We supply camera aircraft to crews who patrol power lines, coasts and large estates, and who rarely have a runway within reach.
We need a small electric tilt-rotor aeroplane that takes off and lands vertically, then cruises on its wing.

1. It takes off from a small clearing and lands there again, with no launcher, net or runway.
2. Take-off mass stays under 2 kg with battery and standard camera.
3. It patrols for 45 minutes at about 16 m/s, besides one vertical take-off and one landing.
4. It stands turns at three times its weight and hard landings at the same load. Its controls still work at 25 m/s.
5. Ready to fly, with everything that moves counted, it stays within 1200 mm span, 850 mm length and 450 mm height.
6. One person takes it apart for transport by hand, without tools. No piece is longer than 600 mm.
7. The camera looks anywhere from the horizon to straight down and sends live video. Some customers will fit a 0.2 kg camera in its place.
8. The battery is changed in the field without taking the aircraft apart. It charges on the crews' present chargers, which take four lithium-ion cells in series, 14.4 V nominal.
9. It works outdoors in strong sun and dry weather. It shows a red light on the left and a green one on the right.
10. We expect to sell 3,000 a year as a mid-priced product. The maker builds hobby aeroplanes. It has no composite lay-up shop, and its assembly is bench work with hand tools.

**Design reasoning**

## What 2 kg and no runway ask for

I budget 1.8 kg, or 17.7 N. A turn at three times the weight puts 27 N on each wing, and a hard landing 53 N on the ground contacts. For the structure I count 12 N of full thrust per rotor.

At 16 m/s the dynamic pressure is 157 Pa. A wing of about 17.5 dm² then needs a lift coefficient of 17.7 / (157 × 0.175) = 0.64, well short of stall. That gives a span of 1080 mm and a chord of 193 mm at the root, falling to 120 mm where the tip turns up.

## Three rotors, two of them tilting

Two rotors alone would each carry 8.9 N in hover. The motors I can afford in mass give about 11 N, so little would be left for control. Four rotors add another motor, propeller and controller: 68 + 8 + 9 = 85 g. I take three, with a tilting pair ahead of the wing and one fixed under the tail boom, which stops in cruise.

The front axes lie at y 53 (mm aft of the nose tip) and the rear rotor at y 460. With the balance point at y 210, the rear rotor carries (210 − 53) / 407 = 39%, or 6.8 N. It reaches its limit first, at a total of 11 / 0.386 = 28 N, 1.6 times the weight.

The front pair counter-rotates, but the rear rotor's torque, about 0.14 N·m, is left over. Opposite tilt of the front pair cancels it: 0.14 / (2 × 5.4 × 0.166) is a sine of 0.08, or 4.5°. The cradles therefore tilt 10° back as well as 90° forward.

## The battery sets the balance

Eight 21700 cells, four in series and two in parallel, hold 14.4 V × 9 Ah = 130 Wh and weigh 560 g. Two blocks of four cells end to end would suit a slimmer body, but be about 148 mm long. With its front at y 87, such a pack would sit 37 mm further aft and move the balance by 37 × 0.56 / 1.8 = 12 mm. I estimate the neutral point at y 227, so most of the 17 mm margin would go. I stack the cells three, two and three, 65 × 74 × 59 mm, in a deep pod under the wing. The pod also lifts the rear propeller about 150 mm off the ground.

## Wings that plug in

A carbon joiner, 7.85 mm outside and 6 mm inside, stays in the fuselage, and each wing's 10 × 8 mm spar slides over it. In the hard turn the joiner sees 27 N × 270 mm = 7.3 N·m at the centre. Its section modulus is 31 mm³, so the stress is 233 MPa; pultruded carbon carries over 600 MPa along its fibres.

A round joiner can't hold twist. Rotor thrust acts 144 mm ahead of the spar, so a 4 mm carbon peg 83 mm behind it takes 12 × 144 / 83 = 21 N. The peg runs out to the nacelle. Power and signals join in one connector as the wing slides home, and a nylon latch snaps.

## The tilt joint

A servo lies on the tilt axis inside each nacelle, which saves a pushrod and its play. It drives one arm of a U-shaped cradle; the other arm turns on a pin in a flanged ball bearing. Thrust passes through the axis and asks no torque. The motor's weight asks 0.08 kg × 9.81 × 0.05 m = 0.04 N·m. Side force on the propeller in transition, estimated at 2 N on 66 mm, adds 0.13 N·m. The servo is rated at 0.2 N·m and stalls at 0.6. In a turn at three times the weight the sum can reach 0.25 N·m, so for those seconds it draws on the reserve above its rating.

At stall the 4.8 mm spline carries 0.6 / 0.0024 = 250 N, so a die-cast zinc hub takes it and passes it to the nylon cradle through a wider hexagon. The nacelle's two glass-filled nylon shells close round the wing, and their jaws grip the spar.

## A tail on one tube

The boom is a 16 × 14 mm carbon tube. Rear thrust stresses it by only 12 × 108 / 166 = 8 MPa; the bore is that wide for the tail's leads and connector. A key sets its angle, and a knurled M20 × 1 ring nut locks it by hand.

The boom's aluminium socket hangs on a plywood spine. Rear thrust pries the two apart with 12 × 168 / 40 = 50 N, which a plywood collar takes.

## Feet for sloping ground

The balance point lies about 150 mm above the ground. On the two front feet and a keel, the support would be only 16 mm wide to each side there. The aircraft would tip on a side slope of about 6°, and could fall over beside its crew with the rotors turning. Two rear feet, reaching 82 mm out from the centre plane, widen the support to 65 mm, which is good for about 23°. The manual allows side slopes of up to 15°.

The rear feet sit on a carbon tube across the pod, 8 mm outside and 6 mm inside. Foam alone would crush round it, so it is glued to the pod's plywood frame, and the fuselage halves slide over its ends as they close. If one foot takes the whole 53 N of a hard landing, 49 mm out from the frame, the tube sees 2.6 N·m, or 76 MPa. Tube and feet weigh 11 g, about 8 g more than a keel with its skid. They add about 0.2 N of drag, which costs 6 W in cruise.

## Surfaces driven on their hinges

Pushrods would add horns, drag and setting work. Each servo instead sits in line with its hinge and turns the surface through a moulded coupler. The wing is 10 mm thick at the aileron's root, so the servos are the thin 9 mm kind. At 25 m/s, full dynamic pressure over an aileron gives 2.9 N at about 14 mm, or 0.04 N·m, against 0.08 rated. One servo turns both elevators through a steel rod.

## Materials and tools for 3,000 a year

The skin is expanded polypropylene foam, steam moulded. It survives knocks, and its tools pay at this volume. It needs draft and a split: the fuselage is two halves on the centre plane, with a 7 mm wall in the pod. The wing's spar is moulded in.

Foam crushes under point loads, so battery, boards and boom hang on a skeleton of laser-cut plywood, which needs no tooling. The hood, feet, vents and probe are ASA, for the sun. Nacelles, cradles and rear mount are glass-filled nylon; latches and couplers are plain nylon, which flexes. Spinners, boom socket, ferrule and ring nut are turned aluminium. Hinges are die-cut cloth, and carbon is bought to length.

## Power and leads

Three 30 A controllers and the electronics can draw 96 A for seconds. A 60 A battery connector is too small, so I use one rated 90 A, and 120 A for seconds. The peak also asks 48 A of each cell and passes an 80 A fuse link; the pack's maker has to confirm that cells, fuse and protection board stand it. The connector is also the only isolator. Leads climb the pylon to the wings and boom. Motor leads are tied to the cradle near its axis and hang in a free loop, so tilting only sways them. The compass sits 130 mm above the pack.

## Building and servicing

The skeleton is built with boards and harness, glued into one fuselage half, and closed in by the other. Wings, nose and tail are finished on the bench and plugged on. The battery goes in through a side hatch. A magnetic hatch opens over the boards, another over the satellite receiver, and the nose comes off on three latches. The price is that the skeleton can't be taken out again.

## Check against the brief

1. **Vertical take-off:** to be tested, also on a side slope of 15°; estimated thrust is 1.6 times the weight.
2. **Mass:** not shown yet. The 1.8 kg is a budget, 0.2 kg under the limit; foam at its moulded density, other made pieces, leads and glue have to be added to the bought parts.
3. **Patrol:** to be tested. Two minutes of hover at 40 A use 19 Wh, and the remaining 111 Wh allow 148 W for 45 minutes. I estimate cruise at about 96 W.
4. **Loads:** the wing joiner is met at 233 MPa, or 233 × 1.97 / 1.8 = 255 MPa with the heavy camera, against over 600 MPa, and the controls at 25 m/s on rated torque. The rest of the wing's load path, the tilt servos above their rating and the landing are to be tested.
5. **Size:** met at 1080 mm span, 758 mm length with the front propellers part-way through their tilt, and 388 mm height.
6. **Transport:** met; the longest piece is a wing, 532 mm along the span with its peg, and under 580 mm from wing tip to propeller tip.
7. **Camera:** the view is met, from 20° above the horizon to straight down, and a transmitter in the nose sends the video. The 0.2 kg camera is to be tested, and its size asked of the buyer, since room for it in the nose isn't shown. It flies on the same eight cells, at 1.97 kg, and the brief sets its 2 kg for the standard camera. A lighter pack of four cells would halve the energy, which cuts the patrol to about 30 minutes, short of the 45 asked for, and each cell would carry the whole hover current. With eight, at most 96 × (1.97 / 1.8)² = 115 W of cruise still fits the 45 minutes, for which 22 Wh of hover leave 144 W, but the balance point, about 14 mm further forward, has to be tested.
8. **Battery:** the change is met; the pack has four cells in series, and comes out through the side hatch once its plug and two straps are undone. Charging is open: the pack is drawn without a balance lead, which has to be added, and the crews must say which plugs their chargers take.
9. **Sun and lights:** lights met. Sun is to be tested, since the nacelles and latches are nylon, not ASA, and the skin is polypropylene foam. Both turn brittle unless stabilised, so light-stable grades must be specified. The vents are open, so it isn't for rain.
10. **Price:** not costed; parts, tools and bench hours have to be summed for 3,000 a year before release.

design.py (build123d, millimetres) builds the pieces and their assembly, and ends with product, the parts list, where each made piece names the folder of its shop programs. Its other words: bodies: what moves as one, the first standing still; joins: how the copies of a body hold; joints: a tree, each at 0 in the pose drawn; cables: drawn only; order: each copy with the way it comes from, and how far; show: about six seconds of the product at work; flexes: a piece that bends as the hinge; slings: cloth or cord fast to two bodies; yearly: how many are made in a year; spec: the ratings, loads, sizes and flows of such a product; drives: what moves each axis; tools: tool points with their payload; balances: it walks, flies, swims or balances. Part 1 of 4:

FILE: design.py
"""A three-rotor tilt-rotor aeroplane of moulded foam, in hover.

x runs along the span (+x is the left wing), y aft from the nose tip, z up from the feet.
Pieces that are cut from the skin are drawn where they sit in the aircraft.
"""

import math
from functools import cache

from build123d import *


# ---------------------------------------------------------------- the skin
SPAN, LENGTH, HEIGHT = 1080, 690, 388
SKIN_DRAFT, DRAFT = 2, 1
TRAILING_EDGE, TIP_EDGE = 2.6, 0.06  # the edge thickens by TIP_EDGE a millimetre up the winglet
BOOM_Z, TAIL_Z = 206, 210
NACELLE_X, TILT_Y, TILT_Z = 166, 53, 203
REAR_Y = 460
# Bodies: y, half width, bottom, widest line, top, fullness below, fullness above
POD = [
    (0, 5, 56, 59, 64, 2.2, 2.2), (4, 13, 47, 58, 72, 2.3, 2.2), (14, 23, 33, 57, 81, 2.5, 2.2), (32, 33, 19, 54, 92, 3, 2.15),
    (56, 40, 12, 52, 102, 3.5, 2.15), (88, 44, 9.5, 51, 112, 3.8, 2.15), (125, 46, 8, 51, 118, 3.8, 2.2), (180, 47, 8, 52, 123, 3.7, 2.25),
    (245, 45, 9, 56, 125, 3.4, 2.3), (305, 41, 18, 64, 123, 2.9, 2.3), (360, 33, 36, 73, 115, 2.5, 2.3), (405, 23, 56, 80, 105, 2.3, 2.2),
    (434, 14, 70, 84, 97, 2.1, 2.1), (446, 8, 77, 85, 92, 2, 2), (449, 3, 82, 85, 88, 2, 2),
]
CENTRE = [
    (120, 11, 190, 201, 212, 2, 2), (124, 15.5, 185, 201, 216, 2, 2), (136, 20, 181, 201, 220, 2, 2.1), (165, 25, 174, 201, 225, 2, 2.4),
    (210, 26, 171, 202, 227, 2, 2.6), (265, 25, 173, 203, 224, 2, 2.6), (310, 21, 180, 205, 220, 2, 2.4), (332, 17, 188, 206, 219.5, 2, 2.2), (344, 14, 192, 206, 219.5, 2, 2),
]
BLISTER = [(74, 5, 96, 100, 104, 3, 3), (86, 11, 96, 102, 113, 3, 3), (98, 14, 96, 103, 119, 3, 3), (114, 15, 96, 104, 122, 3, 3)]
# Pylon: z, nose y, tail y, half thickness; it flares into the pod and into the centre body
PYLON = [(106, 128, 332, 31), (115, 143, 322, 24), (122, 156, 315, 17), (129, 164, 311, 12.5), (139, 166, 310, 11), (158, 166, 310, 11), (168, 164, 311, 12), (177, 156, 314, 15), (187, 146, 320, 18), (196, 142, 322, 19)]
# Wings: station, nose y, tail y, nose height, tail height, thickness, camber
STUB_X, ROOT_X = 28, 52
ROOT = (ROOT_X, 144, 337, TILT_Z, 201, 25, 0.035)
STUB = [(8, 131, 340, 202, 203, 39, 0.015), (18, 139, 338, 202.5, 202, 30, 0.028), (STUB_X, *ROOT[1:])]
WING = [ROOT, (150, *ROOT[1:]), (195, 146, 334, TILT_Z, 203, 24.5, 0.035), (490, 179, 299, 205, 211, 13.5, 0.025)]
WINGLET = [
    WING[-1], (505, 181, 297, 205, 212, 13, 0.025), (517, 188, 297, 205.5, 214.5, 12.5, 0.02), (527, 208, 299, 208, 219, 12, 0.015),
    (534, 240, 301, 215, 224.5, 10.5, 0.01), (538.5, 274, 304, 224, 228.5, 8.5, 0), (SPAN / 2, 291, 305, 228, 229.5, 6, 0),
]
TAILPLANE = [(x, nose, LENGTH, TAIL_Z, TAIL_Z, thick, 0) for x, nose, thick in ((0, 560, 19), (12, 569, 17), (26, 579, 13.5), (48, 587, 11), (110, 597, 10), (176, 608, 8.5), (189, 615, 7.5), (196, 636, 6), (200, 670, 3.5))]
FIN_Z = 219
FIN = [(z, nose, tail, 0, 0, thick, 0) for z, nose, tail, thick in ((FIN_Z, 489, 663, 17), (270, 530, 671.5, 14), (332, 580, 682, 11), (366, 608, 687, 9), (378, 622, 688.5, 7.5), (384.5, 640, 689.5, 6), (HEIGHT, 668, LENGTH, 3.5))]
TAIL_CONE = [
    (y, w, low, TAIL_Z, top, n_low, n_top) for y, w, low, top, n_low, n_top in (
        (486, 11.5, 194, 219, 2.4, 2.6), (502, 12.5, 191, 220, 2.3, 2.8), (532, 13.5, 177, 221, 1.9, 3), (566, 14, 167, 221, 1.7, 3), (610, 14, 165, 221, 1.6, 3),
        (642, 14, 165, 221, 1.5, 3), (653, 14, 173, 220.5, 1.6, 3), (659, 14, 192, 220, 2.2, 3.2), (666, 13.8, 200, 219.5, 3.5, 3.6), (681, 13, 201.5, 219.4, 4, 5),
    )
]
NACELLE = [
    (y, w, low, TILT_Z, top, n, n) for y, w, low, top, n in (
        (31, 7, 196, 209, 3), (33, 12, 191, 214, 3.2), (39, 15.5, 186, 219, 3.5), (51, 17, 184.5, 220.5, 3.8), (68, 17, 186, 219.5, 3.8), (92, 15.5, 189, 217, 3.5),
        (120, 14, 190, 216, 3.2), (145, 14, 189.5, 217.5, 2.8), (172, 13, 189.5, 219, 2.5), (204, 10.5, 191, 215, 2.4), (224, 7, 194, 210, 2.3), (232, 3, 199, 206, 2.2),
    )
]
REAR_MOUNT = [
    (y, w, low, BOOM_Z, top, 4.5, 4) for y, w, low, top in (
        (414, 10.5, 194, 222), (422, 11.5, 192, 224), (434, 13.5, 189, 225), (446, 15.5, 187, 225), (460, 16.5, 186.6, 225), (472, 15.5, 187, 224), (481, 12.5, 190, 222), (485, 10.5, 195, 218),
    )
]
COVER_Z = 194
SOCKET_COVER = [(y, w, low, COVER_Z, 200, 4, 4) for y, w, low in ((300, 5, 180), (303, 10, 172), (311, 13, 169), (330, 13, 175), (341, 12, 180), (344, 9, 185))]

# ---------------------------------------------------------------- pod and centre body
FOAM_WALL, HOOD_WALL, SPIGOT = 7, 1.4, 6
BAY_END = 406
NOSE_SEAM = [(92, -5), (79, 32), (91, 75), (110, 130)]  # (y, z)
MOUTH = [(-10, 59), (55, 61), (65, 53), (64, 34), (47, 0), (-10, 0)]
SIDE_HATCH = [(105, 25), (234, 25), (260, 100), (134, 100)]
HATCH_GAP, HATCH_GROOVE, HATCH_LATCH_Y, HATCH_LATCH_W = 0.6, 2.5, 171, 22
HATCH_LEDGE, HATCH_REBATE = 3, 4  # width of the ledges behind its front and rear edges, and their depth under the skin
HATCH_TONGUE_Y, HATCH_TONGUE = (174, 198), [(37, 86), (33, 99), (29.3, 99), (25.7, 104.2), (22, 103), (26.7, 92)]  # (x, z)
VENT = [(243, 38), (256, 38), (275, 93), (262, 93)]
VENT_RECESS, VENT_RECESS_DEPTH = [(262, 95), (280, 95), (255, 28), (246, 23.5), (193, 24.5), (238, 28), (241, 38)], 1  # on the right side; it runs out forward
LOUVRES, LOUVRE_PITCH, LOUVRE_GAP = 10, 5.2, 2.6
REAR_HATCH_Z, TOP_HATCH_Z = 95, 218.5
REAR_HATCH = [(328, REAR_HATCH_Z), (418, REAR_HATCH_Z), (426, 135), (314, 135)]
REAR_HATCH_LIP, LIP_Z = [(20.3, 366), (13.5, 392), (9, 392), (15.8, 366)], (102, 91.5)  # (x, y): it drops in beside the wall and centres the hatch
KNOB_Y, KNOB_Z, KNOB_D, KNOB_STEM_D, KNOB_STEM_L = 400, 107.5, 6, 3, 6
TOP_HATCH = (-17, 17, 214, 262)
NAIL_NOTCH_Y, NAIL_NOTCH = (232, 244), [(-1, 216), (19, 216), (25, 221), (25, 230), (-1, 230)]  # (x, z): a fingernail gets under the top hatch
MAGNET_D, MAGNET_H = 5, 2
MAGNETS = {"rear": [(26, 338, REAR_HATCH_Z), (-26, 338, REAR_HATCH_Z), (0, 412, REAR_HATCH_Z)], "top": [(0, 220, TOP_HATCH_Z), (0, 255, TOP_HATCH_Z)]}
PLY = 2
TRAY_Z, REAR_TRAY_Z, FRAME_Y = 20, 65, 283  # undersides and front face
FOOT_TUBE_D, FOOT_TUBE_BORE, FOOT_TUBE_HALF, FOOT_TUBE_Z = 8, 6, 80, 27  # it carries the rear feet
FOOT_TUBE_Y = FRAME_Y + PLY + FOOT_TUBE_D / 2 + 0.05  # against the back of the pod's frame
REAR_FOOT_T, REAR_FOOT_SOCKET = 10, 8
PYLON_FRAME_Y, PYLON_LAP_Z, PYLON_TAB = 201, 150, (-34.5, -29.5)  # front face, against the joiner; its half-lap with the spine; its foot in the tray
SOCKET_FRAME_Y, SOCKET_TAB = 231, 8  # front face, and half the width of the tabs that hold it between the trays
SOCKET_PLY, SOCKET_RIM = 3, 4  # this frame is thicker, and reaches past the socket's flange, to bear the push of the battery's plug
DUCT = (6.5, 207, 243)  # half width, from and to y: the cable way up the pylon
PROBE_Z, PROBE_Y = 201, 69
HOSE_D, HOSE_BORE, HOSE_SEAT, HOSE_Y, HOSE_R = 4, 2, (81, 90), 177, 10  # from its seat in the probe, down the pylon's nose
AIRSPEED_SENSOR, AIRSPEED_Z, NIPPLE_D, NIPPLE_L = (18, 7, 13), 108, 2.1, 6  # on the pylon's frame, in reach through the side hatch
RADIO_AERIAL_D, RADIO_AERIAL_Y, RADIO_AERIAL_Z = 2.5, 298, (110, 170)  # upright in the pylon, clear of pack and carbon
NOSE_LATCH = Plane((40.6, 95, 82), x_dir=(0.06, 1, 0), z_dir=(0.95, -0.057, 0.31))  # drawn in (aft, up)
CHIN_LATCH = Plane((0, 89, 7.9), x_dir=(0, 1, -0.05), z_dir=(0, -0.05, -1))
LATCH_W, LATCH_SCREW, TOOTH, INSERT_D = 14, -11, (12, 16), 3  # heat-set insert M2 x 3
TOOTH_H, LATCH_END, KEEPER_END, KEEPER_RIM = 1.5, 18.5, 23.5, 1.5  # the hook is square, and as deep as TOOTH_H
FOOT_PLANE = Plane((37, 0, 0), x_dir=(0, 1, 0), z_dir=(0.966, 0, 0.259))
BULKHEAD_Y, BULKHEAD_T, GLUE_GAP = 70.5, 1.5, 0.15
CAMERA_Y, CAMERA_Z, CAMERA, CAMERA_HALF, CAMERA_JOURNAL = 43, 34, 22, 17, 4
GIMBAL_D, GIMBAL_X, GIMBAL_BRIDGE = 17, (11.5, 19.5), (19, 22.5)  # its round housings, and its bridge above the axis
GIMBAL_FOOT, GIMBAL_HOLES, GIMBAL_HOLE_Z = (26, 5, 12), 18, 18
VIDEO_Z, VIDEO_BOSS, VIDEO_HOLES = 76, 4, 36
VIDEO_AERIAL_D, VIDEO_AERIAL_H, VIDEO_AERIAL_Y, VIDEO_AERIAL_Z = 12, 11, 79.5, 93  # under the hood's roof, above pack and transmitter
PLATE_SIZE, PLATE_R, PLATE_T, PLATE_WINDOW = (44, 28), 5, 1.5, 14
BATTERY, BATTERY_R, BATTERY_Y = (65, 74, 59), 11, 124  # 4S2P of 21700 cells in rows of three, two and three: so short a pack goes far enough forward, and passes the side hatch
PAD, PAD_R, PAD_T = (30, 60), 4, 2
STRAP_Y, STRAP_W, STRAP_T, STRAP_X, STRAP_SLOT = (108, 143), 20, 1.2, 20, 6.5  # STRAP_X: where it turns under the tray
XT90, XT90_PITCH, XT90_PIN, XT90_FLANGE, XT90_HOLES = (21, 10.5), 11, 4.5, (36, 14, 4), 30  # Amass XT90; the socket is the panel kind, with two M3 nuts in its flange
XT90_X, XT90_Z, XT90_PROUD, XT90_L = 10, 44, 3, 22  # in the side hatch's opening, with a finger's room above and below
STACK_Y, STACK_HOLES, STACK_GAP, STACK_POST = 334, 20, 3, 10  # M2 on the 20 mm square of flight controllers; a driver reaches all four through the rear hatch
POWER_BOARD, LIGHT_BOARD, BOARD_T, BOARD_R, BOARD_HOLE = (33, 55), (23, 24), 1.6, 2, 2.2
POWER_INLETS, INLET_D = [(0, 23), (-10, 23)], 4.4  # the battery's wires, plus and minus
OUTLETS = [(8, -23.3), (-8, -23.3), (10.3, 23.3)]  # XT30 to the left wing, the right wing and the boom
LIGHT_BOARD_Y, RECEIVER, RECEIVER_Y = 388, (19, 12, 4), 268
LIGHT_PADS = [(4.5, -9.5), (8.2, -9.5)]  # the light board's supply, plus and minus
GPS_Y, GPS_Z = 238, 212
COMPASS, COMPASS_Y, COMPASS_Z = (11, 11, 2), 152, 214  # in the roof of the centre body's nose, clear of pack, magnets and motor leads

# ---------------------------------------------------------------- wing root and wing
SOCKET_FLOOR, SOCKET_WALL, RIB_X, RIB_T = 1.5, 1.1, 32.5, 2
SPAR_Y, SPAR_Z, SPAR_D, SPAR_BORE, SPAR_END = 197, 209, 10, 8, 340
JOINER_D, JOINER_BORE, JOINER_HALF, JOINER_CHAMFER = SPAR_BORE - 0.15, 6, 150, 0.5  # ground, to slide in every spar
PEG_Y, PEG_Z, PEG_D, PEG_X = 280, 207.5, 4, (8, 160)  # it passes the wing's twist to the root, and ends short of the boom's cable way
PEG_POINT, PEG_SINK_D = 1.5, 7  # its point finds the countersink before the rib meets the socket's rim
RIB_LEAD_IN, RIB_WINDOWS = 0.4, [(162, 186, 201, 211.5), (254, 272, 203, 211.5)]
# The cable duct and the cells that lighten the wing: station, from and to y, from and to z
WING_CELLS = [
    [(RIB_X, 208.5, 267, 201.5, 213), (NACELLE_X, 210, 266, 202.5, 212.9)],
    [(NACELLE_X - 2, 229, 265.8, 202.7, 212.8), (195, 229, 265.5, 203, 212.8), (470, 230, 255, 209.2, 212.7)],
    [(NACELLE_X - 2, 210.2, 233, 203.4, 212.7), (195, 210.3, 233, 204, 212.6), (400, 211, 233, 208, 212.5)],
    [(RIB_X, 231, 254, 210, 215.2), (195, 231.2, 253.8, 210.2, 215), (400, 231.5, 253.5, 210.4, 214)],
    [(RIB_X, 165, 188, 201, 211), (136, 166, 187.5, 201.5, 210.5)],
]
PLUG_Y, PLUG_Z, PLUG_W, PLUG_H, PLUG_L, PLUG_GAP = 228, 207, 36, 8, 10, 0.5  # wing and boom seat before their connectors bottom
PLUG_FLANGE, POWER_PIN, SIGNAL_PIN = (42, 11, 1.25), 3.5, 1  # the flanges set the depth and take the push
WING_POLE = 13  # the power contacts, from the plug's middle: plus aft and minus ahead, on both wings
WING_SIGNALS, SIGNAL_PITCH = 7, 2.54  # from the front: ground, speed controller, tilt servo, 5 V, tip light's data, aileron servo, 6 V
WING_LATCH_Y, WING_LATCH_END, WING_LATCH_TOP, WING_LATCH_T, WING_LATCH_R = (208, 226), 70, 221.2, 2.2, 8
LIGHT_SLIT_Y = 224
LENS = [(y, w, -h, 0, h, 2.3, 2.3) for y, w, h in ((-31, 1.5, 1.2), (-28, 4, 3), (-18, 6.5, 5), (0, 7.5, 6), (18, 6.5, 5), (28, 4, 3), (31, 1.5, 1.2))]
LENS_PLANE = Plane((528.3, 254, 211.9), x_dir=(-0.669, 0.087, -0.738), z_dir=(0.743, 0.08, -0.664))

# ---------------------------------------------------------------- nacelle, tilt joint and rotors
SHELL_WALL, SADDLE_PROUD = 1.25, 0.5
SADDLE_TOP = [(-26, 135), (26, 135), (22.5, 182), (14, 205), (-14, 205), (-22.5, 182)]
SADDLE_UNDER = [(-26, 135), (26, 135), (21, 182), (11, 231), (-11, 231), (-21, 182)]
NACELLE_SCREWS = [(x, 83) for x in (-9, 9)]
SADDLE_SCREWS = [(x, 176) for x in (-15.5, 15.5)]
NACELLE_SEAT_Z, SADDLE_SEAT_Z, SADDLE_BOSS_Z = 198.5, 196, 199.5
TAPPING_D, PILOT_D, CLEAR_D, BOSS_D, HEAD_ROOM_D = 2.2, 1.8, 2.4, 4.4, 4.6
TILT_SERVO, TILT_SERVO_NOSE, LUG_T = (24, 32, 15), 8, 5  # across, long, high
SPLINE_D, SPLINE_TEETH, SPLINE_END = 4.8, 25, 21
BEARING_BORE, BEARING_D, BEARING_W, BEARING_X = 3, 7, 3, 12.5  # flanged ball bearing F683ZZ
BEARING_FLANGE_D, BEARING_FLANGE_T, SMALL_LEAD_IN = 8.1, 0.8, 0.3  # a groove of the shells holds its flange both ways
SERVO_RIB_X, SERVO_RIB_Y, SERVO_RIB_T = 7, (TILT_Y - 6, TILT_Y + 19), 1.5  # lengthwise, so that the cooling air passes
JAW_X, JAW_T, JAW_L, JAW_GAP, JAW_ROOM = 11, 2.4, 13, 0.4, 0.3  # both shells reach through the wing and grip the spar
KNUCKLE_SLOTS, KNUCKLE_SLOT_H = [(8, 1.8), (8, 4.4), (7.5, 7), (6, 9.6)], 1.1  # half width, and height from the axis
PANEL_W, PANEL_Y, PANEL_Z, PANEL_T = 19, (91, 150), 217.5, 1.5  # the flat on the nacelle's back
GROMMET_Y, GROMMET_HOLE, GROMMET_BORE, GROMMET_D, GROMMET_LIP = 101, 10, 7, 14, 1.8  # rubber grommet 10 x 7
TIE_Z, TIE_W, TIE_T, TIE_SPAN, TIE_REACH = 12, 2.5, 1, 5.4, 9  # the cable tie on the inboard arm
CRADLE_IN, CRADLE_OUT, CRADLE_FACE, CRADLE_TOP, CRADLE_SEAT, SHOULDER = 19.5, 24.5, 23, 31, 4, 15  # from the tilt axis
HUB_FLATS, HUB_FLANGE, HUB_GRIP, HUB_TAPER = 7.5, 1.2, 0.08, 0.5
THRUST_RIB_X, THRUST_RIB_Z, THRUST_RIB_W = 17.6, (5.5, 25), 2.4  # inside the outboard arm: it meets the knuckle before the pin can leave its bearing
MOTOR_D, MOTOR_H, MOTOR_FOOT, MOTOR_SHAFT, MOTOR_STUD = 27.9, 30, 4.5, 5, 11.5  # 2216 outrunner
MOTOR_HOLES = [(8, 0), (-8, 0), (0, 9.5), (0, -9.5)]  # M3 on the 16 x 19 cross
PROP_D, PROP_PITCH, PROP_HUB, PROP_HUB_H = 203, 114, 13, 6  # 8 x 4.5 inch
BLADE = [(4, 7), (14, 12), (28, 19), (45, 22), (65, 20), (85, 14), (96, 9), (PROP_D / 2, 4)]  # radius, chord
SPINNER_D, SPINNER_H, SPINNER_TIP, SPINNER_LAND, SPINNER_R, SPINNER_FLAT = 12, 17, 4, 1.5, 1.7, 0.8
SPINNER_TAP, SPINNER_CORE, SPINNER_DRILL, TOMMY_D, TOMMY_Z = 7, 4.2, 8.4, 1.5, 12.5
ESC, ESC_Y, ESC_Z = (14, 28, 5), 122, 193.5

# ---------------------------------------------------------------- boom and tail
BOOM_D, BOOM_BORE, BOOM_Y = 16, 14, (314, 602)  # it runs on under the tailplane's root, and the fin's rod passes through it
BOOM_SOCKET_D, BOOM_SOCKET_Y, RING_THREAD = 20, (290, 352), 7  # M20 x 1
BOOM_SOCKET_L = BOOM_SOCKET_Y[1] - BOOM_SOCKET_Y[0]
NECK_D, NECK_END, NECK_RAMP, TONGUE_L = 18.5, 333, 2, 5  # the socket's thinner front, and the spine's tongue in its bore
COLLAR_Y, COLLAR_R, PRONG_Z = NECK_END - PLY, 11.5, 186  # the collar binds the socket to the spine's prong
BOOM_FLANGE = 1.5  # of the boom's plug
BOOM_POLE_X, BOOM_POLE_DROP, BOOM_SIGNAL_RISE = 2.8, 2.2, 1.6  # its power contacts, plus on the left, and its first row of signal contacts, from the axis
RECEPTACLE_Y = BOOM_Y[0] - BOOM_FLANGE - PLUG_GAP
FERRULE_D, FERRULE_L, SLEEVE_BORE, LEAD_IN = 18.5, 5, BOOM_D + 0.1, 0.4
KEY_D, KEY_Y = 2, 320  # it enters its notch 4 mm before the pins meet their bushes
RING_D, RING_LIP, RING_CORE, RING_MOUTH, RING_CHAMFER, RING_RUN_OUT = 23, 4, 19, BOOM_D + 0.5, 1, 1.5
O_RING_CORD, O_RING_GROOVE_D, O_RING_GROOVE_W = 1.5, 18.4, 2  # O-ring 16 x 1.5, squeezed 20%
REAR_MOTOR_Z, REAR_SEAT, MOUNT_PEG_Y = 186, 2.6, 426
BOOM_PORT_Y, BOOM_PORT_D, PORT_BORE, PORT_LIP = 469, 8, 6, 1.2  # a grommet guards the rear drive's leads from the carbon
MOUNT_INLET_W, MOUNT_INLET_Z = 5, 219.5
MOUNT_SCREWS = [(x, y) for x in (-11, 11) for y in (446, 474)]
MOUNT_SEAT_Z, MOUNT_GAP = 203, 0.4  # the gap lets the screws squeeze the boom
REAR_ESC_Y = 443
FIN_ROD_FOOT, FIN_ROD_D, FIN_ROD_L = (0, 580, 190), 4, 120  # parallel to the rudder's hinge
TAIL_SPAR_Y, TAIL_SPAR_D, TAIL_SPAR_L = 643.5, 3, 340  # between the two servos
VENTRAL_CELLS = [(5, 530, 573, 184), (5.5, 587, 638, 178)]  # half width, from and to y, floor: they lighten the tail
CHEEK_X, CHEEK_Y, CHEEK_W, CHEEK_SCREW_Z = 10.2, 545, 14, 225
FIN_POST_D, FIN_POST_L = 5, 16  # the cheeks are screwed to it, not through foam

# ---------------------------------------------------------------- control surfaces
# A hinge: z runs along it from the coupler's root, x aft
AILERON = Plane((204, 303, 203.2), x_dir=(29, 276, 0), z_dir=(276, -29, 6.6))
ELEVATOR = Plane((15, 667, TAIL_Z), x_dir=(0, 1, 0), z_dir=(1, 0, 0))
RUDDER = Plane((0, 632, 229), x_dir=(0, 5, -1), z_dir=(0, 1, 5))
AILERON_L, ELEVATOR_L, RUDDER_L = 277, 155, 105
AILERON_THROW, ELEVATOR_THROW, RUDDER_THROW = (22, 28), (20, 20), (25, 25)  # to the hinge's +y and -y
HINGE_GAP, WEB_W, WEB_T, WEB_R = 0.5, 7, 0.4, 1
COUPLER_L, COUPLER_SOLID, CHEEK_T, COUPLER_HUB = 19, 11, 1.15, 8.8
WEB_ENDS = (COUPLER_L + 3, 9)  # free of cloth at a hinge's root and tip
# A surface's section at its coupler: chord, lower and upper face at the hinge, lower and upper face at the trailing edge, the horn's angle
AILERON_ROOT, ELEVATOR_ROOT, RUDDER_ROOT = (29, -2.2, 8, -1.2, 1.6, 10), (23, -3.3, 3.3, -1.3, 1.3, 0), (32, -4, 4, -1.3, 1.3, 0)
LINK_ROD_D, LINK_ROD_AFT, LINK_ROD_L = 2, 17.5, 50
STRIP_AFT, STRIP_W, STRIP_H = 14, 2, 2
SERVO, SERVO_AXIS, SERVO_EARS, SERVO_TOP = (23, 9, 20), 6, 32, 5  # thin 13 g servo; its lid lies SERVO_TOP short of the coupler
SERVO_DRAW = 5  # its pocket is longer by this, to slide the horn into the coupler; a packer then fills the gap
PACKER, PACKER_R = (10, 7), 1
HORN_HUB, HORN_REACH, HORN_W = 6.4, 12, 2.6


# ---------------------------------------------------------------- drawing aids


def curve(rows, sizes):
    """Gives the row at any share 0..1 of a smooth curve through rows that never overshoots them; the first `sizes` columns after the station set the pace."""
    steps = [math.hypot(b[0] - a[0], max(abs(v - u) for u, v in zip(a[1 : sizes + 1], b[1 : sizes + 1]))) for a, b in zip(rows, rows[1:])]
    rates = [[(v - u) / h for u, v in zip(a, b)] for a, b, h in zip(rows, rows[1:], steps)]
    slopes = [rates[0], *([2 * p * q / (p + q) if p * q > 0 else 0 for p, q in zip(a, b)] for a, b in zip(rates, rates[1:])), rates[-1]]

    def row(share):
        s, k = share * sum(steps), 0
        while k < len(steps) - 1 and s > steps[k]:
            s, k = s - steps[k], k + 1
        t, h = s / steps[k], steps[k]
        return tuple((1 + 2 * t) * (1 - t) ** 2 * a + t * (1 - t) ** 2 * h * p + t * t * (3 - 2 * t) * b + t * t * (t - 1) * h * q for a, b, p, q in zip(rows[k], rows[k + 1], slopes[k], slopes[k + 1]))

    return row


def even(rows, count, sizes=4):
    row = curve(rows, sizes)
    return [row(k / (count - 1)) for k in range(count)]


def row_at(rows, station, sizes=4):
    row, low, high = curve(rows, sizes), 0, 1
    for _ in range(40):
        low, high = ((low + high) / 2, high) if row((low + high) / 2)[0] < station else (low, (low + high) / 2)
    return row(low)


def inset(rows, wall, first, last):
    """Rows of the room inside a wall, from station first to last."""
    out = []
    for y in [first, *(r[0] for r in rows if first + 2 < r[0] < last - 2), last]:
        here, before, after = (row_at(rows, y + step) for step in (0, -1, 1))
        w, low, _, top = (wall * math.hypot(1, (after[i] - before[i]) / (after[0] - before[0])) for i in (1, 2, 3, 4))
        out.append((y, here[1] - w, here[2] + low, here[3], here[4] - top, *here[5:]))
    return out


def hoop(row, parting, side):
    """A body's section across y. parting "x": two halves that meet at x = 0, "z": at the widest line; both lean in from there for draft. side 1 or -1 keeps one half."""
    y, w, low, mid, top, n_low, n_top = row
    lean = math.tan(math.radians(SKIN_DRAFT))

    def point(angle):
        c, s = math.cos(math.radians(angle)), math.sin(math.radians(angle))
        h, n = (top - mid, n_top) if s > 0 else (mid - low, n_low)
        r = (abs(c) ** n + abs(s) ** n) ** (-1 / n)
        u, v = r * c, r * s
        return Vector(w * u, y, mid + v * (h - lean * w * abs(u))) if parting == "x" else Vector(u * (w - lean * h * abs(v)), y, mid + v * h)

    edges = []
    for start in (-90, 90) if parting == "x" else (0, 180):
        points = [point(start + 180 * k / 16) for k in range(17)]
        way = 1 if start <= 0 else -1
        ends = [Vector(way, 0, way * lean), Vector(-way, 0, way * lean)] if parting == "x" else [Vector(-way * lean, 0, way), Vector(-way * lean, 0, -way)]
        ends = [ends[0] * (points[1] - points[0]).length * 0.98, ends[1] * (points[-1] - points[-2]).length * 0.98]
        edges.append(Edge.make_spline(points, ends, parameters=list(range(17)), scale=False))
    half = edges[side < 0]
    return Wire([half, Edge.make_line(half @ 1, half @ 0)] if side else edges)


def body(rows, parting="x", side=0, count=26):
    """A smooth solid along y through rows (y, half width, bottom, widest line, top, fullness below, fullness above)."""
    return Solid.make_loft([hoop(row, parting, side) for row in even(rows, count)])


def drafted_body(rows, z, side=0, count=16):
    """A body that is parted at height z; its flat ends lean in from there as its sides do."""
    first, last, lean = rows[0][0] + 0.05, rows[-1][0] - 0.05, 40 * math.tan(math.radians(DRAFT))
    ends = [(first + lean, z - 40), (last - lean, z - 40), (last, z), (last - lean, z + 40), (first + lean, z + 40), (first, z)]
    return body(rows, "z", side, count).intersect(prism(SIDE, ends, -40, 40)).solids()[0]


def foil(share, chord, thick, camber, edge):
    """Lower and upper surface of a NACA four-digit section above its chord line, with a blunt trailing edge."""
    half = 5 * (thick - 0.3 * edge) * (0.2969 * math.sqrt(share) - 0.126 * share - 0.3516 * share**2 + 0.2843 * share**3 - 0.1036 * share**4) + edge / 2 * share
    middle = camber * chord * (1 - ((share - 0.4) / (0.4 if share < 0.4 else 0.6)) ** 2)
    return middle - half, middle + half


def skin_at(row, y):
    """Heights of the lower and upper skin of a section row (station, nose y, tail y, nose height, tail height, thickness, camber)."""
    station, nose, tail, z_nose, z_tail, thick, camber = row
    share = min(max((y - nose) / (tail - nose), 0), 1)
    edge = min(TRAILING_EDGE + TIP_EDGE * max(station - WINGLET[1][0], 0), 0.8 * thick)
    return tuple(z_nose + (z_tail - z_nose) * share + z for z in foil(share, tail - nose, thick, camber, edge))


def section(row, grow=0.0, end=None):
    """A wing section across x, grown all round and cut off at y = end."""
    station, nose, tail = row[:3]
    ys = [nose + ((end or tail) - nose) * (1 - math.cos(math.pi / 2 * k / 11)) for k in range(12)]
    edges = []
    for face, way in ((0, -1), (1, 1)):
        points = [Vector(station, nose - grow, row[3])]
        for y in ys[1:]:
            slope = (skin_at(row, y)[face] - skin_at(row, y - 0.02)[face]) / 0.02
            points.append(Vector(station, y, skin_at(row, y)[face]) + Vector(0, -way * slope * (y < ys[-1] - 0.1), way).normalized() * grow)
        ends = [Vector(0, 0.03, way) * abs(points[1].Z - points[0].Z), (points[-1] - points[-2]) * 1.01]
        edges.append(Edge.make_spline(points, ends, parameters=list(range(12)), scale=False))
    return Wire([*edges, Edge.make_line(edges[0] @ 1, edges[1] @ 1)])


def outline(points, radius=0.0):
    """A flat face through corner points, its corners rounded."""
    if sum(a[0] * b[1] - a[1] * b[0] for a, b in zip(points, [*points[1:], points[0]])) < 0:
        points = points[::-1]
    face = Face(Wire.make_polygon(points))
    return face.fillet_2d(radius, face.vertices()) if radius else face


def prism(plane, face, start, end, taper=0.0):
    """The face, drawn on the plane, from start to end along its normal; it narrows by taper degrees toward end."""
    face = outline(face) if isinstance(face, (list, tuple)) else face
    wire = face.outer_wire()
    if not taper:
        return Solid.extrude(plane.offset(start) * face, plane.z_dir * (end - start))
    far = wire.offset_2d(-abs(end - start) * math.tan(math.radians(taper)), kind=Kind.INTERSECTION)
    return Solid.make_loft([plane.offset(start) * wire, plane.offset(end) * far], ruled=True)


def oblong(u0, u1, v0, v1, radius=0.0):
    return outline([(u0, v0), (u1, v0), (u1, v1), (u0, v1)], radius)


def block(x0, x1, y0, y1, z0, z1):
    return Solid.make_box(abs(x1 - x0), abs(y1 - y0), abs(z1 - z0), Plane((min(x0, x1), min(y0, y1), min(z0, z1))))


def rod(start, end, d, d_end=None):
    """A cylinder, or a cone, from point to point."""
    way = Vector(end) - Vector(start)
    plane = Plane(start, z_dir=way)
    return Solid.make_cone(d / 2, d_end / 2, way.length, plane) if d_end and d_end != d else Solid.make_cylinder(d / 2, way.length, plane)


def groove(plane, path, width, start, end):
    """A slot along a path of points on the plane."""
    face = Face(Wire.make_polygon(path, close=False).offset_2d(width / 2)) if len(path) > 2 else None
    if face is None:
        a, b = Vector(path[0]), Vector(path[1])
        side = Vector(-(b - a).Y, (b - a).X).normalized() * width / 2
        face = outline([tuple(p)[:2] for p in (a + side, a - side, b - side, b + side)])
    return prism(plane, face, start, end)


def other_side(shape):
    return shape.mirror(Plane.YZ)


def opposite(plane):
    """The same place on the right side; its y is turned round."""
    flip = lambda v: (-v.X, v.Y, v.Z)
    return Plane(flip(plane.origin), x_dir=flip(plane.x_dir), z_dir=flip(plane.z_dir))


SIDE = Plane.YZ  # drawn in (y, z), normal +x
PLAN = Plane.XY  # drawn in (x, y), normal +z
FRONT = Plane((0, 0, 0), x_dir=(1, 0, 0), z_dir=(0, -1, 0))  # drawn in (x, z), normal -y
UPRIGHT = Plane((0, 0, 0), x_dir=(0, 0, 1), z_dir=(-1, 0, 0))  # stands a wing section up: station along z, thickness along -x


def both(half):
    """The outline of which half, from the centre line and back to it, is given."""
    return [*half, *[(-u, v) for u, v in half[::-1] if u]]


def grown(points, by, radius=0.0):
    """The outline moved out all round, its corners rounded."""
    face = Face(outline(points).outer_wire().offset_2d(by, kind=Kind.INTERSECTION))
    return face.fillet_2d(radius, face.vertices()) if radius else face


# ---------------------------------------------------------------- fuselage


@cache
def pod(side=0):
    return body(POD, side=side, count=40)


@cache
def pod_inside(wall, first, last, side=0):
    return body(inset(POD, wall, first, last), side=side, count=24)


def pylon_section(z, nose, tail, half):
    turns = [math.pi * k / 16 for k in range(17)]
    points = [Vector(half * math.sin(t) ** 0.8 * (0.94 + 0.3 * math.cos(t)) if 0 < k < 16 else 0, nose + (tail - nose) * (1 - math.cos(t)) / 2, z) for k, t in enumerate(turns)]
    edge = Edge.make_spline(points, [Vector(points[1].X * 1.15, 0.15, 0), Vector(-points[-2].X * 1.15, 0.1, 0)], parameters=list(range(17)), scale=False)
    return Wire([edge, Edge.make_line(points[-1], points[0])])


def ahead_of_seam(by=0.0):
    return prism(SIDE, [(-20, NOSE_SEAM[0][1]), *[(y - by, z) for y, z in NOSE_SEAM], (-20, NOSE_SEAM[-1][1])], -60, 60)


def keeper_seat(plane):
    return prism(plane, oblong(2.8, KEEPER_END + 0.2, -LATCH_W / 2 - 0.2, LATCH_W / 2 + 0.2, 2), -2.5, 10)


def hatch_plug(gap, ledge=0.0):
    """The side hatch's tapered seat, or the shorter opening between its ledges."""
    corners = [(y + way * ledge, z) for (y, z), way in zip(SIDE_HATCH, (1, -1, -1, 1))]
    return Solid.make_loft([(SIDE.offset(x) * grown(corners, by - gap, 7 + by - gap)).outer_wire() for x, by in ((12, -2), (52, 0.8))], ruled=True)


def top_hatch_plug(gap):
    x0, x1, y0, y1 = TOP_HATCH
    return prism(PLAN, oblong(x0 + gap, x1 - gap, y0 + gap, y1 - gap, 4), TOP_HATCH_Z, 240)


def magnet_pockets(hatch, way):
    return [rod((x, y, z - way), (x, y, z + way * MAGNET_H), MAGNET_D) for x, y, z in MAGNETS[hatch]]


def tray_outline():
    """Its edges lie 6 mm deep in grooves of the foam."""
    return outline(both([(31, 84), (35, 100), (37, 125), (37, 206), (33, 236), (14, 266), (12, FRAME_Y), (7, FRAME_Y), (7, FRAME_Y + PLY)]))


def rear_tray_outline():
    """Its tongue reaches forward through the pod's frame to brace the battery socket."""
    y, front = FRAME_Y + PLY, SOCKET_FRAME_Y + SOCKET_PLY
    return outline(both([(SOCKET_TAB, SOCKET_FRAME_Y), (SOCKET_TAB, front), (14, front), (14, 272), (28, FRAME_Y), (28, y), (38.5, y), (31.5, 345), (18, 396), (13, 403), (6, 406)]))


def frame_outline():
    return outline(both([(10, 17.5), (27, 25), (36, 41), (38.5, 60), (36.5, 82), (29, 102), (17, 115), (6, 119.5)]))


def pylon_frame_outline():
    return outline(both([(37, TRAY_Z + PLY), (42.5, 40), (42.5, 70), (36.5, 92), (27, 108), (13, 120), (7.5, 134), (7.5, 168), (13, 186), (23, 203), (23, 215)]))


def spine_outline():
    """Its tongue reaches into the front of the boom's socket, and its prong runs on under the socket to the collar."""
    half, front, under = BOOM_BORE / 2 - 0.1, BOOM_SOCKET_Y[0], BOOM_Z - NECK_D / 2
    prong = [(293, 172), (326, PRONG_Z), (NECK_END, PRONG_Z), (NECK_END, under), (front, under)]
    tongue = [(front, BOOM_Z - half), (front + TONGUE_L, BOOM_Z - half), (front + TONGUE_L, BOOM_Z + half), (front, BOOM_Z + half)]
    return outline([(180, 118), (268, 118), (274, 106), (293, 106), *prong, *tongue, (front, 217), (268, 217), (263, GPS_Z), (212, GPS_Z), (208, 219), (186, 219), (180, 205)])


def collar_outline():
    with BuildSketch() as collar:
        with Locations((0, BOOM_Z)):
            Circle(COLLAR_R)
        add(outline(both([(4, PRONG_Z - 3.5), (8, BOOM_Z - 7)])))
    return collar.sketch.face()


@cache
def fuselage_blank():
    """The left half of pod, pylon and centre body, with what is shaped from outside."""
    with BuildPart() as blank:
        add(pod(1))
        add(ahead_of_seam(), mode=Mode.SUBTRACT)
        add(pod_inside(HOOD_WALL, 3, 290, 1).intersect(ahead_of_seam(-3) - ahead_of_seam(SPIGOT)))  # spigot for the hood
        add(Solid.make_loft([pylon_section(*row) for row in even(PYLON, 22, 3)]))
        add(body(CENTRE, side=1))
        add(Solid.make_loft([section(row) for row in STUB]))
        add(prism(SIDE, grown(VENT, 0.1, 1.5), 20, 60) - pod_inside(HOOD_WALL, 3, 290, 1), mode=Mode.SUBTRACT)  # recess for the vent
        add(prism(SIDE, grown(VENT, -2.5, 1), 15, 60), mode=Mode.SUBTRACT)
        add(keeper_seat(NOSE_LATCH), mode=Mode.SUBTRACT)
        add(block(STUB_X - 4.5, STUB_X + 1, WING_LATCH_Y[0] - 0.5, WING_LATCH_Y[1] + 0.5, PLUG_Z, 219), mode=Mode.SUBTRACT)  # room for the wing latch's barb
        add(prism(SIDE, REAR_HATCH, -1, 60), mode=Mode.SUBTRACT)
        add([pocket for pocket in magnet_pockets("rear", -1) if pocket.center().X > 1], mode=Mode.SUBTRACT)
    return blank.part


@cache
def fuselage_hollows():
    """What is shaped from the centre plane: bay, grooves for the plywood, cable ways and seats."""
    half, front, back = DUCT
    return [
        pod_inside(FOAM_WALL, 60, BAY_END),
        prism(PLAN, tray_outline(), TRAY_Z, TRAY_Z + PLY),
        prism(PLAN, rear_tray_outline(), REAR_TRAY_Z, REAR_TRAY_Z + PLY),
        prism(FRONT, frame_outline(), -FRAME_Y, -FRAME_Y - PLY),
        prism(FRONT, pylon_frame_outline(), -PYLON_FRAME_Y, -PYLON_FRAME_Y - PLY),
        prism(FRONT, collar_outline(), -COLLAR_Y, -NECK_END),
        prism(SIDE, spine_outline(), -PLY / 2, PLY / 2),
        prism(SIDE, oblong(front, back, 100, 200, 3), -1, half, 3),
        prism(SIDE, oblong(front - 1, 252, 186, GPS_Z + 0.5, 3), -1, 15, 2),  # room behind the wing plugs
        prism(SIDE, oblong(PLUG_Y - PLUG_W / 2 - 1, PLUG_Y + PLUG_W / 2 + 1, PLUG_Z - PLUG_H / 2 - 1, PLUG_Z + PLUG_H / 2 + 0.6, 1), -1, STUB_X + 1),
        prism(SIDE, oblong(245, BOOM_SOCKET_Y[0] + 1, 199, 211.5, 2), -1, 7, 2),  # to the boom
        prism(PLAN, oblong(-10, 10, GPS_Y - 10, GPS_Y + 10, 1), GPS_Z - 1, TOP_HATCH_Z + 1),
        prism(SIDE, oblong(143, 177, 186, 215, 10), -1, 16, 8),  # lightening
        rod((0, 131, PROBE_Z), (0, 146, PROBE_Z), HOSE_D + 1),
        block(-1, HOSE_D / 2 + 0.3, HOSE_Y - HOSE_D, HOSE_Y + HOSE_D, 100, PROBE_Z - 3),  # the hose's way down the pylon
        rod((0, RADIO_AERIAL_Y, 100), (0, RADIO_AERIAL_Y, RADIO_AERIAL_Z[1]), RADIO_AERIAL_D + 0.1),
        block(-1, COMPASS[0] / 2 + 0.3, COMPASS_Y - COMPASS[1] / 2 - 0.3, COMPASS_Y + COMPASS[1] / 2 + 0.3, PROBE_Z, COMPASS_Z + COMPASS[2]),
        block(-1, KEY_D, KEY_Y - KEY_D, KEY_Y + KEY_D, BOOM_Z, BOOM_Z + NECK_D / 2 + 1.3),  # for the key's head
        keeper_seat(CHIN_LATCH),
        top_hatch_plug(0),
        prism(FRONT, NAIL_NOTCH, -NAIL_NOTCH_Y[0], -NAIL_NOTCH_Y[1]),
        *magnet_pockets("top", -1),
        magnet_pockets("rear", -1)[2],
        rod((-1, SPAR_Y, SPAR_Z), (STUB_X + 1, SPAR_Y, SPAR_Z), JOINER_D + 0.2),
        rod((-1, PEG_Y, PEG_Z), (STUB_X + 1, PEG_Y, PEG_Z), PEG_D + 0.2),
        rod((-1, FOOT_TUBE_Y, FOOT_TUBE_Z), (60, FOOT_TUBE_Y, FOOT_TUBE_Z), FOOT_TUBE_D + 0.2),
        rod((0, BOOM_SOCKET_Y[0], BOOM_Z), (0, 350, BOOM_Z), NECK_D),
        rod((0, NECK_END - 1, BOOM_Z), (0, 350, BOOM_Z), BOOM_SOCKET_D),
        rod((0, 115, PROBE_Z), (0, 132, PROBE_Z), 10),
        body(SOCKET_COVER, "z", side=-1, count=14),
    ]


@cache
def fuselage_half():
    with BuildPart() as half:
        add(fuselage_blank())
        for hollow in fuselage_hollows():
            add(hollow, mode=Mode.SUBTRACT)
    return half.part


@cache
def hatch_opening():
    """The groove round the seat, the seat down to its ledges, the opening, and the notch for a fingernail under the latch."""
    y0, y1 = HATCH_LATCH_Y - HATCH_LATCH_W / 2 - 0.5, HATCH_LATCH_Y + HATCH_LATCH_W / 2 + 0.5
    return [hatch_plug(-HATCH_GAP - 0.3) - pod_inside(HATCH_GROOVE, 60, 300, 1), hatch_plug(0) - pod_inside(HATCH_REBATE, 60, 300, 1), hatch_plug(0, HATCH_LEDGE), block(20, 60, y0, y1, TRAY_Z + 0.5, 30)]


def make_fuselage_left():
    with BuildPart() as half:
        add(fuselage_half())
        for way in hatch_opening():
            add(way, mode=Mode.SUBTRACT)
    return half.part


def vent_recess():
    return prism(SIDE, VENT_RECESS, 20, 60) - pod_inside(VENT_RECESS_DEPTH, 170, 300, 1)


@cache
def recessed_half():
    with BuildPart() as half:
        add(fuselage_half())
        add(vent_recess(), mode=Mode.SUBTRACT)
    return half.part


def make_fuselage_right():
    return other_side(recessed_half())


def over_hatch_tongue(x):
    return block(x, 60, *HATCH_TONGUE_Y, HATCH_TONGUE[1][1], 130)


def make_side_hatch():
    """Its tongue hooks behind the wall; it swings down onto its ledges, where the latch holds it."""
    y0, y1 = HATCH_LATCH_Y - HATCH_LATCH_W / 2, HATCH_LATCH_Y + HATCH_LATCH_W / 2
    _, _, (blade, foot), (_, head), *_ = hatch_latch_profile()
    with BuildPart() as hatch:
        add(pod(1))
        add(hatch_plug(0.05), mode=Mode.INTERSECT)
        add(pod_inside(HATCH_REBATE, 60, 300, 1) - hatch_plug(0.05, HATCH_LEDGE + 0.3), mode=Mode.SUBTRACT)  # rebates
        add(pod_inside(FOAM_WALL, 60, BAY_END), mode=Mode.SUBTRACT)
        add([over_hatch_tongue(10), block(10, 60, y0, y1, 10, foot), block(10, blade, y0, y1, 10, head + 0.3)], mode=Mode.SUBTRACT)
        add(prism(FRONT, HATCH_TONGUE, -HATCH_TONGUE_Y[0], -HATCH_TONGUE_Y[1]))
    return hatch.part


def hatch_latch_profile():
    """In (x, z): grip, the blade that is glued behind the hatch, spring leg, barb and nail lip. The barb drops into a slot of the tray; its 50 degree ramp lets go at about 13 N."""
    top = TRAY_Z + PLY
    return [
        (44.2, top + 0.4), (44.9, 31), (42.8, 31), (42.65, 43), (41.4, 43), (41.2, top + 2.8), (23.5, top + 1.6),
        (23.4, top + 0.5), (25.3, top - 0.8), (25.8, top - 0.8), (26.45, top), (27.5, top), (28.5, top + 0.5), (42.6, top + 1.5), (42.8, top + 0.4),
    ]


def make_hatch_latch():
    with BuildPart() as latch:
        with BuildSketch(Plane.XZ.offset(-HATCH_LATCH_Y)):
            add(outline(hatch_latch_profile()))
        extrude(amount=HATCH_LATCH_W / 2, both=True)
        add(prism(PLAN, oblong(10, 60, HATCH_LATCH_Y - HATCH_LATCH_W / 2, HATCH_LATCH_Y + HATCH_LATCH_W / 2), TRAY_Z, 45, 0.6), mode=Mode.INTERSECT)  # draft
    return latch.part


def rear_hatch_lips():
    return [prism(PLAN, [(side * x, y) for x, y in REAR_HATCH_LIP], *LIP_Z, 3) for side in (1, -1)]


def rear_hatch_blank():
    (front, z), (back, _), (high_back, high), (high_front, _) = REAR_HATCH
    gap = HATCH_GAP
    with BuildPart() as blank:
        add(pod())
        add(prism(SIDE, [(front + gap, z), (back - gap, z), (high_back - gap, high), (high_front + gap, high)], -60, 60), mode=Mode.INTERSECT)
        add(rear_hatch_lips())
        add(rod((0, KNOB_Y, KNOB_Z - KNOB_STEM_L), (0, KNOB_Y, high), KNOB_STEM_D), mode=Mode.SUBTRACT)
    return blank.part


def rear_hatch_hollows():
    return [pod_inside(FOAM_WALL, 60, BAY_END) - rear_hatch_lips(), *magnet_pockets("rear", 1)]


def make_rear_hatch():
    with BuildPart() as hatch:
        add(rear_hatch_blank())
        add(rear_hatch_hollows(), mode=Mode.SUBTRACT)
    return hatch.part


def make_top_hatch():
    with BuildPart() as hatch:
        add(body(CENTRE))
        add(top_hatch_plug(HATCH_GAP), mode=Mode.INTERSECT)
        add(magnet_pockets("top", 1), mode=Mode.SUBTRACT)
    return hatch.part


def make_rear_foot():
    """The same on both sides: x = 0 is its inner face, z = 0 the ground; the tube's socket and the core open inward."""
    with BuildPart() as foot:
        add(prism(SIDE, outline(both([(9, 0), (6, 33)]), 3), REAR_FOOT_T, 0, DRAFT))
        add(rod((-1, 0, FOOT_TUBE_Z), (REAR_FOOT_SOCKET, 0, FOOT_TUBE_Z), FOOT_TUBE_D + 0.1), mode=Mode.SUBTRACT)
        add(prism(SIDE, outline(both([(6.5, 2.5), (5, 20.5)]), 1.5), -1, REAR_FOOT_SOCKET, DRAFT), mode=Mode.SUBTRACT)
    return foot.part

def vent_blank():
    (y0, z0), (y1, _), _, (y3, z3) = VENT
    slant = (y3 - y0) / (z3 - z0)
    with BuildPart() as vent:
        add(pod(1))
        add(prism(SIDE, outline(VENT, 1.5), 20, 60), mode=Mode.INTERSECT)
        with BuildSketch(SIDE):
            with Locations(*[((y0 + y1) / 2 + slant * rise, z0 + rise) for rise in (4.1 + k * LOUVRE_PITCH for k in range(LOUVRES))]):
                RectangleRounded(y1 - y0 - 4.5, LOUVRE_GAP, 0.6)
        extrude(amount=60, mode=Mode.SUBTRACT)
    return vent.part


@cache
def make_vent_left():
    with BuildPart() as vent:
        add(vent_blank())
        add(pod_inside(HOOD_WALL, 3, 290, 1), mode=Mode.SUBTRACT)
    return vent.part


def make_vent_right():
    return other_side(make_vent_left())


def make_probe():
    """Along z from its seat on the centre body; the spigot points down, and the hose is pushed into a tight seat behind the mouth."""
    length, stop, mouth = (CENTRE[0][0] - y for y in (PROBE_Y, *HOSE_SEAT))
    grip = HOSE_D / 2 - 0.1
    with BuildPart() as probe:
        with BuildSketch(Plane.XZ):
            with BuildLine():
                outside = [(4.85, -10), (5, 0), (10.5, 0), (10.2, 2), (6.5, 4.5), (2.6, length - 1), (1.8, length)]
                Polyline(*outside, (1, length), (1.1, stop), (grip, stop), (grip, mouth), (2.6, mouth - 3), (3.4, 12), (3.7, -10), close=True)
            make_face()
        revolve(axis=Axis.Z)
    return probe.part


def socket_cover_room():
    """With a notch in its hidden front for the spine's prong."""
    notch = prism(PLAN, oblong(-PLY / 2 - 0.4, PLY / 2 + 0.4, 297, 306), COVER_Z + 1, 174, 0.6)
    return drafted_body(inset(SOCKET_COVER, SHELL_WALL, 301.6, 342.4), COVER_Z, count=14) + notch


def make_socket_cover():
    with BuildPart() as cover:
        add(drafted_body(SOCKET_COVER, COVER_Z, -1, 14))
        add(socket_cover_room(), mode=Mode.SUBTRACT)
    return cover.part


# ---------------------------------------------------------------- plywood


def make_battery_tray():
    """Slots for the straps, the hatch latch and the tabs of two frames, and windows for lightness."""
    with BuildPart() as tray:
        with BuildSketch(Plane.XY.offset(TRAY_Z)):
            add(tray_outline())
            with Locations(*[(0, y) for y in STRAP_Y]):
                with GridLocations(2 * STRAP_X + STRAP_SLOT, 0, 2, 1):
                    Rectangle(STRAP_SLOT, STRAP_W + 2, mode=Mode.SUBTRACT)
                SlotOverall(26, 16, rotation=90, mode=Mode.SUBTRACT)
            with Locations((25, HATCH_LATCH_Y)):
                Rectangle(3.2, HATCH_LATCH_W + 1, mode=Mode.SUBTRACT)
            for (x0, x1), y, thick in ((PYLON_TAB, PYLON_FRAME_Y, PLY), ((-SOCKET_TAB, SOCKET_TAB), SOCKET_FRAME_Y, SOCKET_PLY)):
                add(oblong(x0 - 0.1, x1 + 0.1, y - 0.05, y + thick + 0.05), mode=Mode.SUBTRACT)
            for half, y0, y1 in ((17, 165, 193), (21, 200, 225), (8, 241, 270)):
                add(oblong(-half, half, y0, y1, 6), mode=Mode.SUBTRACT)
        extrude(amount=PLY)
    return tray.part


def stack_holes():
    return [(x * STACK_HOLES / 2, STACK_Y + y * STACK_HOLES / 2) for x in (-1, 1) for y in (-1, 1)]


def make_rear_tray():
    with BuildPart() as tray:
        with BuildSketch(Plane.XY.offset(REAR_TRAY_Z)):
            add(rear_tray_outline())
            with Locations((0, 303)):
                RectangleRounded(30, 24, 3, mode=Mode.SUBTRACT)
            with Locations((0, RECEIVER_Y - 19)):
                RectangleRounded(16, 20, 3, mode=Mode.SUBTRACT)
            with Locations((0, STACK_Y + POWER_INLETS[0][1] + 2)):
                RectangleRounded(28, 16, 3, mode=Mode.SUBTRACT)  # the battery's wires come up here
            for x, y in ((26, 303), (23, 327)):
                with Locations((x, y), (-x, y)):
                    SlotOverall(16, 6, rotation=90, mode=Mode.SUBTRACT)
            with Locations(*stack_holes()):
                Circle(1.15, mode=Mode.SUBTRACT)
        extrude(amount=PLY)
    return tray.part


def make_pod_frame():
    """It takes the tabs of both trays and the foot of the spine, and lets the battery's wires through."""
    with BuildPart() as frame:
        with BuildSketch(FRONT.offset(-FRAME_Y)):
            add(frame_outline())
            add(oblong(-7.1, 7.1, 10, TRAY_Z + PLY), mode=Mode.SUBTRACT)
            add(oblong(-28.1, 28.1, REAR_TRAY_Z, REAR_TRAY_Z + PLY + 0.15), mode=Mode.SUBTRACT)
            add(outline(both([(24, REAR_TRAY_Z + 1), (24, 88), (15, 101)])), mode=Mode.SUBTRACT)
            add(oblong(-PLY / 2 - 0.05, PLY / 2 + 0.05, 112, 121), mode=Mode.SUBTRACT)
            with Locations((0, XT90_Z + 1)):
                RectangleRounded(52, 26, 10, mode=Mode.SUBTRACT)
        extrude(amount=-PLY)
    return frame.part


def make_pylon_frame():
    """It stiffens the pylon sideways, and hangs the battery's tray from the joiner by a leg down the right wall; the left is open for the hatch."""
    tab_out, tab_in = PYLON_TAB
    with BuildPart() as frame:
        with BuildSketch(FRONT.offset(-PYLON_FRAME_Y)):
            add(pylon_frame_outline())
            add(outline([(tab_in, 10), (tab_in, TRAY_Z + PLY), (-34, 36), (-34, 72), (-28, 90), (-15, 101), (15, 101), (22, 103), (60, 103), (60, 10)]), mode=Mode.SUBTRACT)
            add(oblong(tab_out, tab_in, TRAY_Z, TRAY_Z + PLY))
            add(oblong(-PLY / 2 - 0.05, PLY / 2 + 0.05, PYLON_LAP_Z, 230), mode=Mode.SUBTRACT)
        extrude(amount=-PLY)
    return frame.part


def make_socket_frame():
    """It stands between the two trays and carries the battery socket."""
    left, right, top = XT90_X + XT90_FLANGE[0] / 2 + SOCKET_RIM, -SOCKET_TAB - 4, REAR_TRAY_Z + PLY + 4
    with BuildPart() as frame:
        with BuildSketch(FRONT.offset(-SOCKET_FRAME_Y)):
            add(outline([(right, TRAY_Z + PLY), (left - 5, TRAY_Z + PLY), (left, XT90_Z - 10), (left, XT90_Z + 10), (-right + 2, top), (right, top)]))
            add(oblong(-SOCKET_TAB, SOCKET_TAB, TRAY_Z, TRAY_Z + PLY))
            add(oblong(-SOCKET_TAB - 0.1, SOCKET_TAB + 0.1, REAR_TRAY_Z, REAR_TRAY_Z + PLY + 0.15), mode=Mode.SUBTRACT)
            with Locations((XT90_X, XT90_Z)):
                Rectangle(XT90[0] + 0.3, XT90[1] + 0.3, mode=Mode.SUBTRACT)
                with GridLocations(XT90_HOLES, 0, 2, 1):
                    Circle(1.6, mode=Mode.SUBTRACT)
        extrude(amount=-SOCKET_PLY)
    return frame.part


def make_boom_collar():
    """It closes round the boom's socket and the end of the spine's prong, and takes the 50 N with which the rear rotor lifts them apart."""
    with BuildPart() as collar:
        with BuildSketch(FRONT.offset(-COLLAR_Y)):
            add(collar_outline())
            with Locations((0, BOOM_Z)):
                Circle(NECK_D / 2 + 0.05, mode=Mode.SUBTRACT)
            add(oblong(-PLY / 2 - 0.05, PLY / 2 + 0.05, PRONG_Z - 0.05, BOOM_Z), mode=Mode.SUBTRACT)
        extrude(amount=-PLY)
    return collar.part


def make_spine():
    """It hangs the pod's frame and the boom's socket from the wing joiner."""
    with BuildPart() as spine:
        with BuildSketch(SIDE):
            add(spine_outline())
            add(oblong(FRAME_Y - 0.05, FRAME_Y + PLY + 0.05, 100, 112), mode=Mode.SUBTRACT)
            add(oblong(PYLON_FRAME_Y - 0.05, PYLON_FRAME_Y + PLY + 0.05, 100, PYLON_LAP_Z), mode=Mode.SUBTRACT)
            add(oblong(209, 249, 130, 204, 6), mode=Mode.SUBTRACT)
            add(oblong(259, 281, 130, 176, 6), mode=Mode.SUBTRACT)
            with Locations((SPAR_Y, SPAR_Z)):
                Circle(JOINER_D / 2 + 0.1, mode=Mode.SUBTRACT)
        extrude(amount=PLY / 2, both=True)
    return spine.part


# ---------------------------------------------------------------- camera nose


def latch_planes():
    """The seats of the nose latches: left, right and under the chin."""
    return [NOSE_LATCH, opposite(NOSE_LATCH), CHIN_LATCH]


@cache
def hood_blank():
    with BuildPart() as hood:
        add(pod())
        add(body(BLISTER, count=10))
        for plane in latch_planes():
            add(prism(plane, oblong(-15.5, 8, -LATCH_W / 2 - 0.5, LATCH_W / 2 + 0.5), -4.5, 0, 6))  # pad under the latch
        add(ahead_of_seam(), mode=Mode.INTERSECT)
        add(prism(SIDE, outline(MOUTH, 6), -60, 60), mode=Mode.SUBTRACT)
    return hood.part


def hood_hollows():
    return [pod_inside(HOOD_WALL, 3, 290), body(inset(BLISTER, HOOD_WALL, 80, 113), count=10)]


def latch_pilots():
    return [(plane.from_local_coords((LATCH_SCREW, 0, 0)), -plane.z_dir) for plane in latch_planes()]


def make_hood():
    with BuildPart() as hood:
        add(hood_blank())
        for hollow in hood_hollows():
            add(hollow, mode=Mode.SUBTRACT)
        add([rod(at - way, at + way * 8, INSERT_D) for at, way in latch_pilots()], mode=Mode.SUBTRACT)
    return hood.part


def make_nose_latch():
    """A spring tab whose square hook rides up its ramp and drops into the keeper; a fingernail lifts its tail with 3 N to free it."""
    with BuildPart() as latch:
        with BuildSketch():
            add(oblong(-15, LATCH_END, -LATCH_W / 2, LATCH_W / 2, 3))
        extrude(amount=1.6, taper=3)
        with BuildSketch(Plane.XY.offset(1.6)):
            add(oblong(3, 15, -4.5, 4.5, 2))
        extrude(amount=0.6, taper=20)
        with BuildSketch(Plane.XZ):
            Polygon((TOOTH[0], 0.1), (TOOTH[0], -TOOTH_H), (TOOTH[0] + 1, -TOOTH_H), (TOOTH[1], 0.1), align=None)
        extrude(amount=3.5, both=True)
        with Locations((LATCH_SCREW, 0, 1.6)):
            Hole(CLEAR_D / 2)
    return latch.part


def make_keeper():
    """Its window runs on past the latch's tail, to let a fingernail under it."""
    with BuildPart() as keeper:
        with BuildSketch():
            add(oblong(3, KEEPER_END, -LATCH_W / 2, LATCH_W / 2, 2))
            add(oblong(TOOTH[0] - 0.1, KEEPER_END - KEEPER_RIM, KEEPER_RIM - LATCH_W / 2, LATCH_W / 2 - KEEPER_RIM, 0.5), mode=Mode.SUBTRACT)
        extrude(amount=-2.5)
    return keeper.part


def foot_blank():
    return prism(FOOT_PLANE, outline([(71, 0), (84, 0), (85.5, 23), (57, 23)], 2), 0, -4, 16)


@cache
def make_foot_left():
    with BuildPart() as foot:
        add(foot_blank())
        add(pod(), mode=Mode.SUBTRACT)
    return foot.part


def make_foot_right():
    return other_side(make_foot_left())


def gimbal_holes():
    return [(side * GIMBAL_HOLES / 2, CAMERA_Z + GIMBAL_HOLE_Z) for side in (1, -1)]
